**Hand-over after the visit to the tool-room dealers**

The dealers want an angle wheel dresser of the sine type for surface grinders. The user sets an angle with gauge blocks, stands the dresser on the magnetic chuck and pushes a diamond by hand along a straight line under the wheel. Small tool rooms use it to put bevels on wheels for punches, form tools and V-blocks.

What they asked for:

- Any bevel from 0 to 90 degrees to the chuck, true within 3 minutes of arc.
- At least 45 mm of diamond travel at every angle.
- It takes their own diamonds, which have a plain 10 mm shank. Wheel guards differ, so the diamond must be usable near either end of the dresser.
- It takes their own ISO 3650 gauge blocks, 9 x 30 and 9 x 35 mm.
- With the diamond's path level, parked at mid-travel and without the diamond: no more than 100 x 60 mm in plan and 70 mm high. Mass up to 1.5 kg.
- Dressing force is usually about 20 N, 50 N with a careless feed. The set angle must not slip.
- Off the wheel, the diamond moves with no more than 15 N of finger force and stays where it is let go, at any angle.
- The moving part must not run off by accident, yet must come off for washing with ordinary hex keys.

It lives in abrasive dust and coolant mist, with a wipe and some oil as its only care. Wear must not soon turn into shake.

Volume is 2,000 a year. This is a mid-priced tool: buyers compare prices, but send back anything that isn't accurate.

The maker is a normal tool-room accessory firm: CNC turning and milling, wire cutting, sheet work, surface, cylindrical and centreless grinding, honing, lapping, heat treatment and blackening. Its suppliers cover castings, forgings, mouldings, springs, sintered parts, linear guides and standard fasteners.

The designer's answer:

## What the angle and the 50 N ask for

A sine device turns a gauge stack into an angle: stack = centres x sin(angle). A height error e turns into an angle error of e / (centres x cos(angle)), so steep settings are poor ones. At 80 degrees the error is 5.8 times that at level; at 60 degrees it is twice.

I therefore split the range. On its sole the dresser covers 0 to 60 degrees. Stood on its end, with the bar at 0 to 45 degrees, it covers 90 to 45.

The worst load on the hinge is 50 N square to the guide, with the diamond at the far end of its travel. That point is 78 mm from the hinge axis: 50 x 0.078 = 3.9 N m, taken as 4 N m. The hand takes the force along the guide.

## Three stacked bodies and the choices between them

A base carries a hinged sine bar, and a slide with the diamond runs on the bar.

| Choice | Taken | Alternative | Why it loses |
|---|---|---|---|
| Centres | 50 mm | 100 mm | hinge and roll alone need over 110 mm; the limit is 100 |
| | | 25 mm | a 0.005 mm height error costs 1.4 minutes at 60 degrees, against 0.7 |
| Angle lock | slit lugs that grip the shaft | slotted strut on the side | adds a strut and its two screws, while the shaft and its lugs are there anyway |
| Guide | half dovetail with a bolted side plate | full dovetail | with the same 18 mm roof its mouth is 10.6 mm, and a small wheel must grind three faces through it |
| | | bought ball rail | rolls freely, so it needs a brake to stay put, and grit gets under the balls |

## Hinge, pad and stack

Shaft and roll are both 11.98 mm in diameter. The shaft lies on the bottom of two 12 mm bores, and that line is 2 mm above the pad, which lies 14.71 mm above the sole. So stack = 2 mm + 50 x sin(angle): a 2 mm block under the roll sets the bar level, 27.000 mm gives 30 degrees and 45.301 mm gives 60.

With the pad as high as that line, angles below 1.15 degrees would need a stack thinner than 1 mm, and usual sets hold only a 0.5 mm block there. Between 1.2 and 2 mm a 47-piece set has only steps of 0.1 mm, so the angle could be 0.05 / 50, or 3.4 minutes, off. The 2 mm make room for two blocks.

At 60 degrees the roll's axis is 35.5 mm from the hinge end. The pad starts at 34.5 mm, so it still supports the stack under the roll. The bar's tail drops into the 28 mm channel between the lugs and touches its floor only at 85 degrees.

Each lug has a 0.8 mm slit and an M4 clamp screw. At 2 N m a screw pulls 2 / (0.2 x 0.004) = 2,500 N. Two lugs, two contact lines each and a friction of 0.1 give 4 x 0.1 x 2,500 x 0.006 = 6 N m against 4. The jaw's lever adds to this.

The bar sits on the shaft in a ground seat, held by an M5 screw. At 8 N m the screw pulls 8 / (0.2 x 0.005) = 8,000 N, and a friction of 0.1 in the seat passes 8,000 x 0.1 x 0.006 = 4.8 N m. A 3 mm dowel keys it: 4 N m at 6 mm is 667 N, or 94 MPa over 7.07 mm², if the dowel took it all.

## A slide that stays put and doesn't shake

The rail has one upright flank and one leaning at 60 degrees, which holds the slide down. Two sprung bronze plugs in the side plate press on the upright flank with 9.9 N each. This pulls the slide against the leaning flank and down onto the rail's top.

The three faces carry 19.8 + 22.9 + 11.4 = 54 N. At a friction of 0.1 to 0.15 that is 5.4 to 8.1 N of drag, against about 3 N of slide weight. Beyond the plugs' force the side plate bears, 0.005 mm away.

An M4 screw from under the bar stands 1.7 mm into a closed groove in the slide's roof. A 54 mm groove less the 4 mm screw gives 50 mm of stroke. Three turns back, 2.1 mm, let the slide off. The screw sits 2 mm off the bar's middle, so that at 60 degrees the slide stops 1.4 mm above the chuck. With the dresser on end at 90 degrees, the slide would meet the chuck after 39 mm if the base were 87 mm long. The base is 94 mm long, which gives 46 mm.

Two 10 mm bores, 52 mm apart, put the diamond near either end.

## Steel that holds its faces, and how it is cut

The chuck needs steel, and grit and gauge blocks need it hard. O1 at about 60 HRC suits all the guiding pieces but the plugs. At 2,000 a year I mill from bar: a forging would still need every working face cut and ground.

| Piece | Material | Process | What it asks of the shape |
|---|---|---|---|
| Base | tool steel O1 | milled, hardened, blackened, ground | bores cut in line; pad raised 2 mm so that it is ground alone |
| Sine bar | tool steel O1 | milled, hardened, ground, lapped | both seats ground in one holding; relief in the acute corner |
| Slide | tool steel O1 | milled, hardened, blackened, ground, lapped to its bar | way open on one side for the wheel |
| Side plate | tool steel O1 | milled, hardened, blackened, lapped inside, ground on its slide | dowels, so that it returns to its place |
| Pivot shaft, sine roll | tool steel O1 | turned, hardened, blackened, centreless ground in one lot | one diameter, no steps |
| Gib plugs (2) | phosphor bronze | turned | chamfered face, cup for the spring |
| Gib springs (2) | spring steel | coiled, 0.5 mm wire | 6 mm free, 4 mm fitted |
| Grip | PA6-GF30 | injection moulded | 1 degree draft, cored from the back |

Bought: ISO 4762 screws (M4 x 8, x 10 and x 12, M5 x 16 in class 12.9), two ISO 4026 M5 x 6 set screws for the diamonds and three 3 x 8 dowels.

## Putting it together

1. Push the shaft through both lugs.
2. Fit dowel, stop screw and roll to the bar, and measure the centres with a short test pin in the shaft's seat: 50 ±0.002 mm.
3. Lower the bar onto the shaft and screw it down. Fit the clamp screws.
4. Lower the slide, with its dowels and set screws, down the leaning flank and over the stop screw.
5. Put springs and plugs in the side plate and screw it to the slide. Fit the grip last, as it stands in the way of the key for the plate screws.

## Check against the brief

| Target | Verdict |
|---|---|
| 0 to 90 degrees | met on two standing faces. Near level two blocks from a 47-piece set give steps of 0.01 mm, so the angle is at most 0.005 / 50, or 0.3 minutes, off; the price is a 2 mm block under the roll even at level |
| Within 3 minutes | to be tested; at 60 degrees an error of 0.005 mm in the 2 mm between pad and bores costs 41 seconds, 0.002 mm on the centres 14, and the guide's 0.009 mm of lift over 44 mm, at the end of the stroke, 42. On end, the end wall's squareness to the pad counts in full; its tolerance has yet to be set |
| 45 mm travel at every angle | met. On the sole it is 50 mm. On end at 90 degrees the slide meets the chuck after 46 mm; the full 50 mm is back below about 80 degrees |
| 10 mm shank, near either end | met: two 10 H7 bores, each 9.5 mm from an end of the slide |
| ISO 3650 blocks | met; 35 mm blocks overhang the 33 mm pad by 1 mm a side |
| 100 x 60 x 70 mm | met: 94 x 51 x 60.2 mm, grip included |
| 1.5 kg | met: 1.16 kg |
| No slip at 50 N | to be tested; against 4 N m the lugs hold 6, and the bar's seat on the shaft 4.8 with the dowel behind it |
| 15 N push, stays put | 11.1 N worst, straight up; holds while friction stays above 0.06; to be tested |
| Can't run off, comes off with hex keys | met: the stop screw stands 1.7 mm into its closed groove, and three turns of a 3 mm key draw it back 2.1 mm |
| Wear must not soon become shake | to be tested; the plugs can follow about 0.3 mm |
| Mid-priced | not shown; the cost of so many ground and lapped faces at 2,000 a year has to be worked out |

Weak spots:

- Sideways the plugs yield at about 20 N at rail height, and sooner at the diamond, which stands above the rail and can hang past its end. The slide can then shift 0.005 mm and lift 0.009 mm in its guide, and the diamond moves more than that. How much more, at the usual 20 N and at 50 N, must be worked out before release.
- At the end of the stroke the outer diamond bore hangs 17.5 mm past the bar. With the bar level, about 7 N down there tips the slide through its play: (11.4 + 3) x 8.5 / 17.5. The bore nearer the bar's middle is the better one for fine work. As dressing usually takes 20 N, this stays open: the bar must grow 7 mm at that end, which holds (11.4 + 3) x 15.5 / 10.5 = 21 N. At the hinge end the other bore tips at 13 N; 3 mm more bar there holds 21 N as well. The dresser is then 97 mm long, and the bar's tail still clears the channel's floor at 60 degrees.
- Only 1.5 mm of steel is left between the stop groove and the diamond bores.
- The ways have no seals and the steel rusts if left dry. A trial in grit and coolant mist must show whether a wipe and oil are enough; if not, the slide needs wipers let into its ends, as on end it has only 1 mm of travel to spare.
- Wear of the side plate's clearance is restored only by lapping the slide's joint face. Bar, slide and plate are a matched set.
- At mid-stroke the grip covers the front clamp screw, so the slide must be pushed aside to reach it.

design.py (build123d, millimetres) builds the pieces and their assembly, and ends with product, the parts list, where each made piece names the folder of its shop programs. Its other words: bodies: what moves as one, the first standing still; joins: how the copies of a body hold; joints: a tree, each at 0 in the pose drawn; after: joints that move first; holds_by: the pair that keeps a setting, or hand, or load; stops: copies that meet at the end of a range; springs: their two ends; order: each copy with the way it comes from, and how far; show: about six seconds of the product at work; comes_out: pulls right out; carries: the load of its use; yearly: how many are made in a year; spec: the ratings, loads, sizes and flows of such a product.

FILE: design.py
"""Angle sine wheel dresser, 50 mm centres: base, hinged sine bar and hand-pushed diamond slide."""
from math import radians, tan

from build123d import *


# Screws: thread d -> ISO 4762 head diameter, key and clearance hole; the head is d high
M4, M5 = 4, 5
HEAD_D, KEY, CLEAR = {M4: 7, M5: 8.5}, {M4: 3, M5: 4}, {M4: 4.5, M5: 5.5}
PITCH, TAP_DRILL = {M4: 0.7, M5: 0.8}, {M4: 3.3, M5: 4.2}
POINT = tan(radians(20))  # 140 degree drills
EDGE = 0.8  # chamfer on the outer edges
DOWEL_D, DOWEL_L, DOWEL_HOLE = 3, 8, 4.5  # ISO 2338 m6, pressed into bar and slide, a push fit in shaft and side plate

# Sine geometry: gauge block stack = LEVEL_STACK + CENTRES x sin(angle), for 0 to 60 degrees
CENTRES, STROKE = 50, 50
LEVEL_STACK = 2  # under the roll at level, so that there is always room for two blocks
REST, SWING = -2.29, 85.1  # the roll meets the bare pad; the bar's tail meets the floor of the channel
PIVOT_X, PIVOT_Z, PIVOT_BORE = 10.5, 22.7, 12
PLAY = 0.02  # ground fits, taken off the shaft and the bar's sides
ROLL_D, ROLL_L, ROLL_EDGE = PIVOT_BORE - PLAY, 24, 0.3  # shaft and roll share one diameter
BORE_Z = PIVOT_Z + PLAY / 2  # the clamped shaft lies on the bottom of its bores, which is LEVEL_STACK above the pad
ROLL_SCREW_L, ROLL_TAP, ROLL_DRILL = 16, 7, 8.5  # one M5 12.9 screw in each, at 8 N m
SHAFT_DOWEL_Y = 9  # a dowel keys the shaft to the bar

# Base: sole and end wall both stand on a magnetic chuck
BASE_L, BASE_W, BASE_H = 94, 50, 33  # on end at 90 degrees the slide has 46 mm before it meets the chuck
FLOOR, LUG_L, WALL_T, CHANNEL, ROOT_R = 12.7, 30.5, 6.5, 28, 0.5
PAD_X = 34.5
PAD_L, PAD_W = 35.5, 33  # takes ISO 3650 gauge blocks, 9 x 30 or 9 x 35
PAD_TOP = PIVOT_Z - ROLL_D / 2 - LEVEL_STACK
SLIT = 0.8
CLAMP_X, CLAMP_Y = 23, (BASE_W + CHANNEL) / 4
CLAMP_CBORE, SLACKEN = 8, 90  # 2 N m on both clamp screws locks the shaft; a quarter turn back frees it
CLAMP_SINK, CLAMP_SCREW_L, CLAMP_TAP, CLAMP_DRILL = 6, 12, 9, 10.5  # tap and drill from the slit

# Sine bar: its rail has one upright flank and one 60 degree flank
BAR_L, BAR_W, BAR_T = 71, CHANNEL - 2 * PLAY, 9.5
SEAT_DEPTH = 0.5  # ground seats for shaft and roll
SEAT_Z = SEAT_DEPTH - ROLL_D / 2
BAR_X, BAR_Z = PIVOT_X + CENTRES / 2, PIVOT_Z - SEAT_Z
BAR_CBORE, BAR_SINK = 9, 6
FLANK, LAND = 60, 0.6  # lands blunt the acute edges and clear the mating corners
LEAN = 1 / tan(radians(FLANK))
WAY_NEAR, WAY_FAR, WAY_H, GAP = -7.5, 10.5, 7, 0.5  # the flanks at the roof; GAP is under the slide's legs
WAY_PLAY = 0.005  # at the side plate: each slide is lapped to its own rail
RAIL_TOP, RAIL_NEAR, RAIL_FOOT = BAR_T + GAP + WAY_H, WAY_NEAR + WAY_PLAY, WAY_FAR - (WAY_H + GAP) * LEAN
RELIEF = 2  # round grooves in both acute corners clear the grinding wheel's edge

# Slide and its side plate: dowelled, screwed together and then ground outside as one block, so that the joint closes to a hairline
SLIDE_L, SLIDE_W, SLIDE_H = BAR_L, CHANNEL, 22
SLIDE_X, SLIDE_Z = BAR_X + 0.8, BAR_Z + BAR_T + GAP
TOOL_D, TOOL_PITCH, TOOL_Y = 10, 52, 2  # 10 H7 bores for a plain 10 mm diamond shank
TOOL_DEPTH, RUN_OUT_D, RUN_OUT_W = 11, 10.4, 1
SCREW_Z, PLATE_PITCH, PLATE_CBORE = 17.3, 32, 7.3
PLATE_SINK, PLATE_SCREW_L, PLATE_TAP, PLATE_DRILL = 4.2, 10, 9, 11
DOWEL_PITCH, DOWEL_Z = 38, 11.5
SET_L, SET_KEY, SET_Z = 6, 2.5, 16  # ISO 4026 M5 set screws enter the bores from the far side

# End stops: the tip of a screw from under the bar runs in a closed groove in the slide's roof; three turns back let the slide off
STOP_X = 2  # off centre, so that at 60 degrees the slide stops clear of the chuck
STOP_SCREW_L, STOP_PROUD, STOP_CBORE, STOP_MOUTH = 12, 1.7, 8, 3  # the tip draws back into a plain mouth
STOP_NECK = 2.5  # plain under the head, for the screw's fillet and thread run-out
STOP_SINK = RAIL_TOP + STOP_PROUD - STOP_SCREW_L
GROOVE_L, GROOVE_W, GROOVE_DEPTH = STROKE + M4, 6, 2.5  # clears the tip of the longest screw
STROKE_DOWN = BAR_X + STOP_X - SLIDE_X - STROKE / 2
STROKE_UP = STROKE_DOWN + STROKE

# Sprung gib: two bronze plugs in the side plate press on the upright flank with 10 N each and draw the slide onto the leaning flank
# and the rail's top. They take up play and wear, and their drag of 5 to 8 N holds the 3 N slide at any angle
PLUG_BORE, PLUG_HOLE, PLUG_PITCH, PLUG_Z = 6, 5, 10, 4.7  # off the rail, the roof's edge catches their chamfers
PLUG_D, PLUG_L, PLUG_EDGE, CUP_D, CUP_DEPTH = PLUG_BORE - 0.1, 4.5, 1, 4.2, 3.5
SPRING_D, SPRING_WIRE, SPRING_COILS, SPRING_FREE = 4, 0.5, 3, 6
SPRING_L = PLUG_HOLE - PLUG_L + CUP_DEPTH

# Finger grip
GRIP_D, GRIP_L, GRIP_EDGE, GRIP_BACK, GRIP_Z = 13, 36, 1, 5.5, 12.2
GRIP_PITCH, GRIP_CBORE, GRIP_FLOOR = 20, 8.4, 3
GRIP_SCREW_L = 8
DISH_R, DISH_DEPTH = 80, 1.5
PANEL_L, PANEL_W, PANEL_DEPTH = 10, 4.5, 1
CORE_L, CORE_W, CORE_DEPTH, DRAFT = 7, 4.5, 8.5, 1  # cored from the back

ON_FLOOR = (Align.CENTER, Align.CENTER, Align.MIN)
HANGING = (Align.CENTER, Align.CENTER, Align.MAX)
STEEL, BRIGHT, BLACK = "tool steel O1", "ground steel", "blackened steel"


def pair(pitch):
    return -pitch / 2, pitch / 2


def chamfered_block(length, width, height):
    with BuildPart() as block:
        Box(length, width, height, align=ON_FLOOR)
        chamfer(block.edges().filter_by(Plane.XY), EDGE)
        with BuildSketch() as plan:
            Rectangle(length, width)
            chamfer(plan.vertices(), EDGE)
        extrude(amount=height, mode=Mode.INTERSECT)
    return block.part


def blind_thread(d, tapped, drilled):
    """The room of a blind tapped hole, from z = 0 down."""
    r = TAP_DRILL[d] / 2
    with BuildPart() as hole:
        with BuildSketch(Plane.XZ):
            Polygon((0, 0), (0, -drilled - r * POINT), (r, -drilled), (r, -tapped), (d / 2, -tapped), (d / 2, 0), align=None)
        revolve()
    return hole.part


def make_base():
    """Origin: the sole's centre line at the hinge end."""
    block, thread = chamfered_block(BASE_L, BASE_W, BASE_H), blind_thread(M4, CLAMP_TAP, CLAMP_DRILL)
    with BuildPart() as base:
        with Locations((BASE_L / 2, 0)):
            add(block)
        with BuildSketch(Plane.XZ), Locations((LUG_L, FLOOR)):  # recess
            RectangleRounded(BASE_L - WALL_T - LUG_L, BASE_H, ROOT_R, align=Align.MIN)
        extrude(amount=BASE_W, both=True, mode=Mode.SUBTRACT)
        with BuildSketch(Plane.YZ), Locations((0, FLOOR)):  # channel between the lugs
            RectangleRounded(CHANNEL, BASE_H, ROOT_R, align=(Align.CENTER, Align.MIN))
        extrude(amount=PAD_X, mode=Mode.SUBTRACT)
        with Locations((PAD_X + PAD_L / 2, 0, FLOOR)):
            Box(PAD_L, PAD_W, PAD_TOP - FLOOR, align=ON_FLOOR)
        fillet(base.edges(Select.LAST).group_by(Axis.Z)[0], ROOT_R)
        with BuildSketch(Plane.XZ), Locations((PIVOT_X, BORE_Z)):  # pivot bores and slits
            Circle(PIVOT_BORE / 2)
            Rectangle(LUG_L, SLIT, align=(Align.MIN, Align.CENTER))
        extrude(amount=BASE_W, both=True, mode=Mode.SUBTRACT)
        with Locations([(CLAMP_X, y, BASE_H) for y in pair(2 * CLAMP_Y)]):
            CounterBoreHole(CLEAR[M4] / 2, CLAMP_CBORE / 2, CLAMP_SINK, BASE_H - PIVOT_Z)
        with Locations([(CLAMP_X, y, PIVOT_Z) for y in pair(2 * CLAMP_Y)]):
            add(thread, mode=Mode.SUBTRACT)
    return base.part


def make_sine_bar():
    """Origin: the middle of the underside."""
    land = WAY_FAR - LAND * LEAN
    with BuildPart() as bar:
        Box(BAR_L, BAR_W, BAR_T, align=ON_FLOOR)
        chamfer(bar.edges().filter_by(Axis.Z), EDGE)
        with BuildSketch(Plane.YZ):  # rail
            Polygon((RAIL_NEAR, BAR_T), (RAIL_FOOT, BAR_T), (land, RAIL_TOP - LAND), (land, RAIL_TOP), (RAIL_NEAR, RAIL_TOP), align=None)
        extrude(amount=BAR_L / 2, both=True)
        fillet(bar.edges(Select.LAST).filter_by(Axis.X).group_by(Axis.Z)[0].sort_by_distance((0, RAIL_NEAR, BAR_T))[0], ROOT_R)
        with BuildSketch(Plane.YZ), Locations(Location((RAIL_FOOT, BAR_T), FLANK / 2)):  # relief
            SlotOverall(2 * RELIEF, RELIEF, align=(Align.MIN, Align.CENTER))
        extrude(amount=BAR_L, both=True, mode=Mode.SUBTRACT)
        with BuildSketch(Plane.XZ), Locations([(x, SEAT_Z) for x in pair(CENTRES)]):  # seats
            Circle(ROLL_D / 2)
        extrude(amount=BAR_W, both=True, mode=Mode.SUBTRACT)
        with Locations([(x, 0, RAIL_TOP) for x in pair(CENTRES)]):
            CounterBoreHole(CLEAR[M5] / 2, BAR_CBORE / 2, BAR_SINK)
        with Locations((-CENTRES / 2, SHAFT_DOWEL_Y)):
            Hole(DOWEL_D / 2, SEAT_DEPTH + DOWEL_HOLE)
        with Locations(Pos(STOP_X, 0) * Rot(180, 0, 0)):  # stop screw
            CounterBoreHole(M4 / 2, STOP_CBORE / 2, STOP_SINK)
            Hole(CLEAR[M4] / 2, STOP_SINK + STOP_NECK)
        with Locations((STOP_X, 0, RAIL_TOP)):
            Hole(CLEAR[M4] / 2, STOP_MOUTH)
    return bar.part


def sine_cylinder(length):
    """Along y, with its tapped hole facing up."""
    thread = blind_thread(M5, ROLL_TAP, ROLL_DRILL)
    with BuildPart() as cylinder:
        Cylinder(ROLL_D / 2, length, rotation=(90, 0, 0))
        chamfer(cylinder.edges().filter_by(GeomType.CIRCLE), ROLL_EDGE)
        with Locations((0, 0, ROLL_D / 2)):
            add(thread, mode=Mode.SUBTRACT)
    return cylinder.part


def make_pivot_shaft():
    cylinder = sine_cylinder(BASE_W)
    with BuildPart() as shaft:
        add(cylinder)
        with Locations((0, SHAFT_DOWEL_Y, ROLL_D / 2)):
            Hole(DOWEL_D / 2, DOWEL_HOLE)
    return shaft.part


def make_sine_roll():
    return sine_cylinder(ROLL_L)


def slide_block():
    """Slide and side plate together, square at the underside, whose middle is the origin of both."""
    block = chamfered_block(SLIDE_L, SLIDE_W, SLIDE_H + EDGE)
    with BuildPart() as both:
        with Locations((0, 0, -EDGE)):
            add(block)
        split(bisect_by=Plane.XY)
    return both.part


def make_slide():
    """Rides on the rail's top and hooks under its leaning flank."""
    block, thread = slide_block(), blind_thread(M4, PLATE_TAP, PLATE_DRILL)
    joint, lip = Plane.XZ.offset(-WAY_NEAR), WAY_FAR - (WAY_H - LAND) * LEAN
    with BuildPart() as slide:
        add(block)
        split(bisect_by=joint, keep=Keep.BOTTOM)
        with BuildSketch(Plane.YZ):  # way
            Polygon((WAY_NEAR, 0), (lip, 0), (lip, LAND), (WAY_FAR, WAY_H), (WAY_NEAR, WAY_H), align=None)
            with Locations(Location((WAY_FAR, WAY_H), FLANK / 2)):  # relief
                SlotOverall(2 * RELIEF, RELIEF, align=(Align.MAX, Align.CENTER))
        extrude(amount=SLIDE_L, both=True, mode=Mode.SUBTRACT)
        with BuildSketch(Plane.XY.offset(WAY_H)):  # stop groove
            SlotOverall(GROOVE_L, GROOVE_W)
        extrude(amount=GROOVE_DEPTH, mode=Mode.SUBTRACT)
        fillet(slide.edges(Select.LAST).group_by(Axis.Z)[-1], ROOT_R)
        with Locations([(x, TOOL_Y, SLIDE_H) for x in pair(TOOL_PITCH)]):
            Hole(TOOL_D / 2, TOOL_DEPTH)
            with Locations((0, 0, -TOOL_DEPTH)):
                Cylinder(RUN_OUT_D / 2, RUN_OUT_W, align=ON_FLOOR, mode=Mode.SUBTRACT)
        with BuildSketch(Plane.XZ.offset(-TOOL_Y)), Locations([(x, SET_Z) for x in pair(TOOL_PITCH)]):
            Circle(M5 / 2)
        extrude(amount=-SLIDE_W, mode=Mode.SUBTRACT)
        with Locations(joint), Locations([(x, SCREW_Z) for x in pair(PLATE_PITCH)]):
            add(thread, mode=Mode.SUBTRACT)
        with Locations(joint), Locations([(x, DOWEL_Z) for x in pair(DOWEL_PITCH)]):
            Hole(DOWEL_D / 2, DOWEL_HOLE)
    return slide.part


def make_side_plate():
    """Closes the way, which is ground while open, and carries the gib plugs; two cap screws behind the grip hold it."""
    block, face, joint = slide_block(), Plane.XZ.offset(SLIDE_W / 2), Plane.XZ.offset(-WAY_NEAR)
    with BuildPart() as plate:
        add(block)
        split(bisect_by=joint)
        chamfer(plate.edges().group_by(Axis.Y)[-1].sort_by(Axis.Z)[0], EDGE)
        with Locations(face), Locations([(x, SCREW_Z) for x in pair(PLATE_PITCH)]):
            CounterBoreHole(CLEAR[M4] / 2, PLATE_CBORE / 2, PLATE_SINK)
        with Locations(face), Locations([(x, GRIP_Z) for x in pair(GRIP_PITCH)]):
            Hole(M4 / 2)
        with Locations(joint), Locations([(x, DOWEL_Z) for x in pair(DOWEL_PITCH)]):
            Hole(DOWEL_D / 2, DOWEL_HOLE)
        with Locations(joint), Locations([(x, PLUG_Z) for x in pair(PLUG_PITCH)]):
            Hole(PLUG_BORE / 2, PLUG_HOLE)
    return plate.part


def make_gib_plug():
    """Origin: the middle of the face that bears on the rail."""
    with BuildPart() as plug:
        Cylinder(PLUG_D / 2, PLUG_L, align=HANGING)
        chamfer(plug.edges().sort_by(Axis.Z)[-1], PLUG_EDGE)
        with Locations((0, 0, -PLUG_L)):
            Hole(CUP_D / 2, CUP_DEPTH)
    return plug.part


def make_gib_spring():
    with BuildPart() as spring:
        Cylinder(SPRING_D / 2, SPRING_L, align=ON_FLOOR)
        Hole(SPRING_D / 2 - SPRING_WIRE)
    return spring.part


def grip_body():
    """The grip's outside: along x, flat back down, drafted both ways from the parting at z = 0."""
    with BuildPart() as body:
        Cylinder(GRIP_D / 2, GRIP_L, rotation=(0, 90, 0))
        chamfer(body.edges().filter_by(GeomType.CIRCLE), GRIP_EDGE)
        split(bisect_by=Plane.XY.offset(-GRIP_BACK))
        with BuildSketch():
            Rectangle(GRIP_L, 2 * GRIP_D)
        extrude(amount=GRIP_D, both=True, taper=DRAFT, mode=Mode.INTERSECT)
        with Locations([(0, y) for y in pair(GRIP_D + 2 * (DISH_R - DISH_DEPTH))]):  # dishes for finger and thumb
            for turn in (0, 180):
                Cone(DISH_R, DISH_R + GRIP_D * tan(radians(DRAFT)), GRIP_D, rotation=(turn, 0, 0), align=ON_FLOOR, mode=Mode.SUBTRACT)
    return body.part


def make_grip():
    body = grip_body()
    with BuildPart() as grip:
        add(body)
        with BuildSketch(Plane.XY.offset(GRIP_D / 2)), GridLocations(GRIP_PITCH, 0, 2, 1):  # counterbores
            Circle(GRIP_CBORE / 2)
        extrude(amount=GRIP_FLOOR - GRIP_BACK - GRIP_D / 2, taper=DRAFT, mode=Mode.SUBTRACT)
        with BuildSketch(Plane.XY.offset(GRIP_D / 2)):  # sunk panel
            RectangleRounded(PANEL_L, PANEL_W, ROOT_R)
        extrude(amount=-PANEL_DEPTH, taper=DRAFT, mode=Mode.SUBTRACT)
        with BuildSketch(Plane.XY.offset(-GRIP_BACK)), GridLocations(GRIP_PITCH, 0, 2, 1):  # screw holes
            Circle(CLEAR[M4] / 2)
        extrude(amount=GRIP_FLOOR, taper=DRAFT, mode=Mode.SUBTRACT)
        with BuildSketch(Plane.XY.offset(-GRIP_BACK)):  # core
            RectangleRounded(CORE_L, CORE_W, GRIP_EDGE)
        extrude(amount=CORE_DEPTH, taper=DRAFT, mode=Mode.SUBTRACT)
    return grip.part


def make_cap_screw(d, length):
    with BuildPart() as screw:
        Cylinder(HEAD_D[d] / 2, d, align=ON_FLOOR)
        Cylinder(d / 2, length, align=HANGING)
        rims = screw.edges().filter_by(GeomType.CIRCLE).sort_by(Axis.Z)
        chamfer([rims[0], rims[-1]], d / 10)
        with BuildSketch(Plane.XY.offset(d)):
            RegularPolygon(KEY[d] / 2, 6, major_radius=False)
        extrude(amount=-0.55 * d, mode=Mode.SUBTRACT)
    return screw.part


def make_set_screw():
    with BuildPart() as screw:
        Cylinder(M5 / 2, SET_L, align=HANGING)
        chamfer(screw.edges().sort_by(Axis.Z)[0], M5 / 10)
        with BuildSketch():
            RegularPolygon(SET_KEY / 2, 6, major_radius=False)
        extrude(amount=-SET_KEY, mode=Mode.SUBTRACT)
    return screw.part


def make_dowel():
    with BuildPart() as dowel:
        Cylinder(DOWEL_D / 2, DOWEL_L, align=ON_FLOOR)
        chamfer(dowel.edges().filter_by(GeomType.CIRCLE), DOWEL_D / 10)
    return dowel.part


if __name__ == "__main__":
    on_bar, on_slide = Pos(BAR_X, 0, BAR_Z), Pos(SLIDE_X, 0, SLIDE_Z)
    front, back = Rot(90, 0, 0), Rot(-90, 0, 0)
    clamp_screw, roll_screw = make_cap_screw(M4, CLAMP_SCREW_L), make_cap_screw(M5, ROLL_SCREW_L)
    plate_screw, grip_screw = make_cap_screw(M4, PLATE_SCREW_L), make_cap_screw(M4, GRIP_SCREW_L)
    set_screw, dowel, plug, spring = make_set_screw(), make_dowel(), make_gib_plug(), make_gib_spring()
    assembly = Compound(children=[
        Location() * make_base(),  # Base-1
        Pos(PIVOT_X, 0, PIVOT_Z) * make_pivot_shaft(),  # Pivot shaft-1
        Pos(PIVOT_X + CENTRES, 0, PIVOT_Z) * make_sine_roll(),  # Sine roll-1
        on_bar * make_sine_bar(),  # Sine bar-1
        on_slide * make_slide(),  # Slide-1
        on_slide * make_side_plate(),  # Side plate-1
        on_slide * Pos(0, -SLIDE_W / 2 - GRIP_BACK, GRIP_Z) * front * make_grip(),  # Grip-1
        *[Pos(CLAMP_X, y, BASE_H - CLAMP_SINK) * clamp_screw for y in pair(2 * CLAMP_Y)],  # Clamp screw
        *[on_bar * Pos(x, 0, RAIL_TOP - BAR_SINK) * roll_screw for x in pair(CENTRES)],  # Bar screw
        *[on_slide * Pos(x, PLATE_SINK - SLIDE_W / 2, SCREW_Z) * front * plate_screw for x in pair(PLATE_PITCH)],  # Plate screw
        *[on_slide * Pos(x, -SLIDE_W / 2 - GRIP_FLOOR, GRIP_Z) * front * grip_screw for x in pair(GRIP_PITCH)],  # Grip screw
        *[on_slide * Pos(x, TOOL_Y + TOOL_D / 2 + SET_L, SET_Z) * back * set_screw for x in pair(TOOL_PITCH)],  # Set screw
        *[on_slide * Pos(x, RAIL_NEAR, PLUG_Z) * back * plug for x in pair(PLUG_PITCH)],  # Gib plug
        *[on_slide * Pos(x, WAY_NEAR - PLUG_HOLE, PLUG_Z) * back * spring for x in pair(PLUG_PITCH)],  # Gib spring
        *[on_slide * Pos(x, WAY_NEAR - DOWEL_L / 2, DOWEL_Z) * back * dowel for x in pair(DOWEL_PITCH)],  # Plate dowel
        on_bar * Pos(-CENTRES / 2, SHAFT_DOWEL_Y, SEAT_DEPTH - DOWEL_L / 2) * dowel,  # Shaft dowel-1
        on_bar * Pos(STOP_X, 0, STOP_SINK) * Rot(180, 0, 0) * make_cap_screw(M4, STOP_SCREW_L),  # Stop screw-1
    ])

product = {
    "name": "Angle sine wheel dresser",
    "yearly": 2000,
    "pieces": {
        "Base": {"folder": "base", "material": STEEL, "finish": BRIGHT, "inside": BLACK},  # pad, bores and cheeks are bright
        "Pivot shaft": {"folder": "pivot_shaft", "material": STEEL, "finish": BLACK},  # black ends, ground bright round
        "Sine roll": {"folder": "sine_roll", "material": STEEL, "finish": BLACK},  # black ends, ground bright round
        "Sine bar": {"folder": "sine_bar", "material": STEEL, "finish": BRIGHT},
        "Slide": {"folder": "slide", "material": STEEL, "finish": BRIGHT, "inside": BLACK},  # way and bore walls are bright
        "Side plate": {"folder": "side_plate", "material": STEEL, "finish": BRIGHT, "inside": BLACK},
        "Grip": {"folder": "grip", "material": "PA6-GF30", "finish": "black plastic"},
        "Gib plug": {"folder": "gib_plug", "material": "phosphor bronze", "finish": "bronze"},
        "Gib spring": {"folder": "gib_spring", "material": "spring steel", "finish": "steel"},
        "Clamp screw": {"bought": f"ISO4762 M4x{CLAMP_SCREW_L}", "finish": BLACK},
        "Bar screw": {"bought": f"ISO4762 M5x{ROLL_SCREW_L}", "finish": BLACK},
        "Plate screw": {"bought": f"ISO4762 M4x{PLATE_SCREW_L}", "finish": BLACK},
        "Grip screw": {"bought": f"ISO4762 M4x{GRIP_SCREW_L}", "finish": BLACK},
        "Set screw": {"bought": f"ISO4026 M5x{SET_L}", "finish": BLACK},
        "Stop screw": {"bought": f"ISO4762 M4x{STOP_SCREW_L}", "finish": BLACK},
        "Plate dowel": {"bought": f"ISO2338 {DOWEL_D}x{DOWEL_L}"},
        "Shaft dowel": {"bought": f"ISO2338 {DOWEL_D}x{DOWEL_L}"},
    },
    "bodies": {
        "base": ["Base-1"],
        "front clamp": ["Clamp screw-1"],
        "rear clamp": ["Clamp screw-2"],
        "bar": ["Sine bar-1", "Pivot shaft-1", "Sine roll-1", "Bar screw-1", "Bar screw-2", "Shaft dowel-1", "Stop screw-1"],
        "slide": ["Slide-1", "Side plate-1", "Grip-1", "Plate screw-1", "Plate screw-2", "Plate dowel-1", "Plate dowel-2", "Gib spring-1", "Gib spring-2",
                  "Grip screw-1", "Grip screw-2", "Set screw-1", "Set screw-2"],  # the set screws turn in onto the user's diamond
        "plug 1": ["Gib plug-1"],
        "plug 2": ["Gib plug-2"],
    },
    "joins": [["Shaft dowel-1", "Sine bar-1", "press"], ["Plate dowel-1", "Slide-1", "press"], ["Plate dowel-2", "Slide-1", "press"]],
    "joints": [
        *[{"name": name, "type": "screw", "on": "base", "moves": name, "at": [CLAMP_X, y, BASE_H], "axis": [0, 0, 1],
           "pitch": PITCH[M4], "range": [0, 18 * 360], "comes_out": True}
          for name, y in zip(("front clamp", "rear clamp"), pair(2 * CLAMP_Y))],
        {"name": "angle", "type": "hinge", "on": "base", "moves": "bar", "at": [PIVOT_X, 0, PIVOT_Z], "axis": [0, -1, 0],
         "range": [REST, SWING], "after": {"front clamp": SLACKEN, "rear clamp": SLACKEN}, "holds_by": ["Base-1", "Pivot shaft-1"]},
        {"name": "stroke", "type": "slide", "on": "bar", "moves": "slide", "at": [SLIDE_X, 0, SLIDE_Z + WAY_H], "axis": [1, 0, 0],
         "range": [STROKE_DOWN, STROKE_UP], "holds_by": ["Gib plug-1", "Sine bar-1"]},
        *[{"name": f"plug {n}", "type": "slide", "on": "slide", "moves": f"plug {n}", "at": [SLIDE_X + x, RAIL_NEAR, SLIDE_Z + PLUG_Z],
           "axis": [0, -1, 0], "range": [0, PLUG_HOLE - PLUG_L]} for n, x in enumerate(pair(PLUG_PITCH), 1)],
    ],
    "springs": [{"copy": f"Gib spring-{n}", "from": ["slide", [SLIDE_X + x, WAY_NEAR - PLUG_HOLE, SLIDE_Z + PLUG_Z]],
                 "to": [f"plug {n}", [SLIDE_X + x, WAY_NEAR - PLUG_HOLE + SPRING_L, SLIDE_Z + PLUG_Z]]} for n, x in enumerate(pair(PLUG_PITCH), 1)],
    "stops": [{"joint": "angle", "at": REST, "between": ["Sine roll-1", "Base-1"]},
              {"joint": "angle", "at": SWING, "between": ["Sine bar-1", "Base-1"]},
              *[{"joint": "stroke", "at": end, "between": ["Slide-1", "Stop screw-1"]} for end in (STROKE_DOWN, STROKE_UP)],
              *[{"joint": f"plug {n}", "at": end, "between": [f"Gib plug-{n}", other]}
                for n in (1, 2) for end, other in ((0, "Sine bar-1"), (PLUG_HOLE - PLUG_L, "Side plate-1"))]],
    "order": [
        {"put": ["Base-1"]},
        {"put": ["Pivot shaft-1"], "from": [0, -1, 0], "travel": 55},
        {"group": "bar", "steps": [
            {"put": ["Sine bar-1"]},
            {"put": ["Shaft dowel-1"], "from": [0, 0, -1], "travel": 10},
            {"put": ["Stop screw-1"], "from": [0, 0, -1], "travel": 25},
            {"put": ["Sine roll-1"], "from": [0, 0, -1], "travel": 15},
            {"put": ["Bar screw-2"], "from": [0, 0, 1], "travel": 30}]},
        {"put": ["@bar"], "from": [0, 0, 1], "travel": 30},
        {"put": ["Bar screw-1"], "from": [0, 0, 1], "travel": 30},
        {"put": ["Clamp screw-1", "Clamp screw-2"], "from": [0, 0, 1], "travel": 35},
        {"group": "slide", "steps": [
            {"put": ["Slide-1"]},
            {"put": ["Plate dowel-1", "Plate dowel-2"], "from": [0, -1, 0], "travel": 10},
            {"put": ["Set screw-1", "Set screw-2"], "from": [0, 1, 0], "travel": 15}]},
        {"put": ["@slide"], "from": [0, LEAN, 1], "travel": 20},  # down the leaning flank, over the stop screw
        {"group": "plate", "steps": [
            {"put": ["Side plate-1"]},
            {"put": ["Gib spring-1", "Gib spring-2"], "from": [0, 1, 0], "travel": 10},
            {"put": ["Gib plug-1", "Gib plug-2"], "from": [0, 1, 0], "travel": 10}]},
        {"put": ["@plate"], "from": [0, -1, 0], "travel": 20},
        {"put": ["Plate screw-1", "Plate screw-2"], "from": [0, -1, 0], "travel": 20},
        {"put": ["Grip-1"], "from": [0, -1, 0], "travel": 15},
        {"put": ["Grip screw-1", "Grip screw-2"], "from": [0, -1, 0], "travel": 25},
    ],
    "show": [
        {"move": {"stroke": STROKE_UP}, "seconds": 0.6},  # the grip is pushed clear of the front clamp screw's key
        {"move": {"front clamp": SLACKEN, "rear clamp": SLACKEN}, "seconds": 0.4},
        {"move": {"angle": 45, "stroke": STROKE_DOWN}, "seconds": 1.4},  # clear of the key again; the user's gauge blocks go under the roll
        {"move": {"front clamp": 0, "rear clamp": 0}, "seconds": 0.4},
        {"move": {"stroke": STROKE_UP}, "seconds": 1.2},
        {"move": {"stroke": STROKE_DOWN}, "seconds": 1.2},
        {"move": {"stroke": 0}, "seconds": 0.8},
    ],
    "carries": [{"on": ["Slide-1"], "newtons": 50}],  # it stands on its sole; at work, or on its end wall, a magnetic chuck holds it
    "spec": {
        "size": [BASE_L, (BASE_W + SLIDE_W + GRIP_D) / 2 + GRIP_BACK, SLIDE_Z + SLIDE_H], "grams": 1160,
        "mates": [["Slide-1", "diamond shank 10"], ["Base-1", "gauge block 9 x 30"], ["Base-1", "magnetic chuck"]],
        "loads": [{"on": "Slide-1", "newtons": 50, "way": [0, 1, 0], "at": [SLIDE_X + TOOL_PITCH / 2, TOOL_Y, SLIDE_Z + SLIDE_H]},
                  {"joint": "angle", "newton_metres": 4}],  # 50 N on the diamond at the end of the stroke
        "work": [{"drive": "stroke", "by": "hand", "out": "stroke", "travel": STROKE, "newtons": 20}],
    },
}
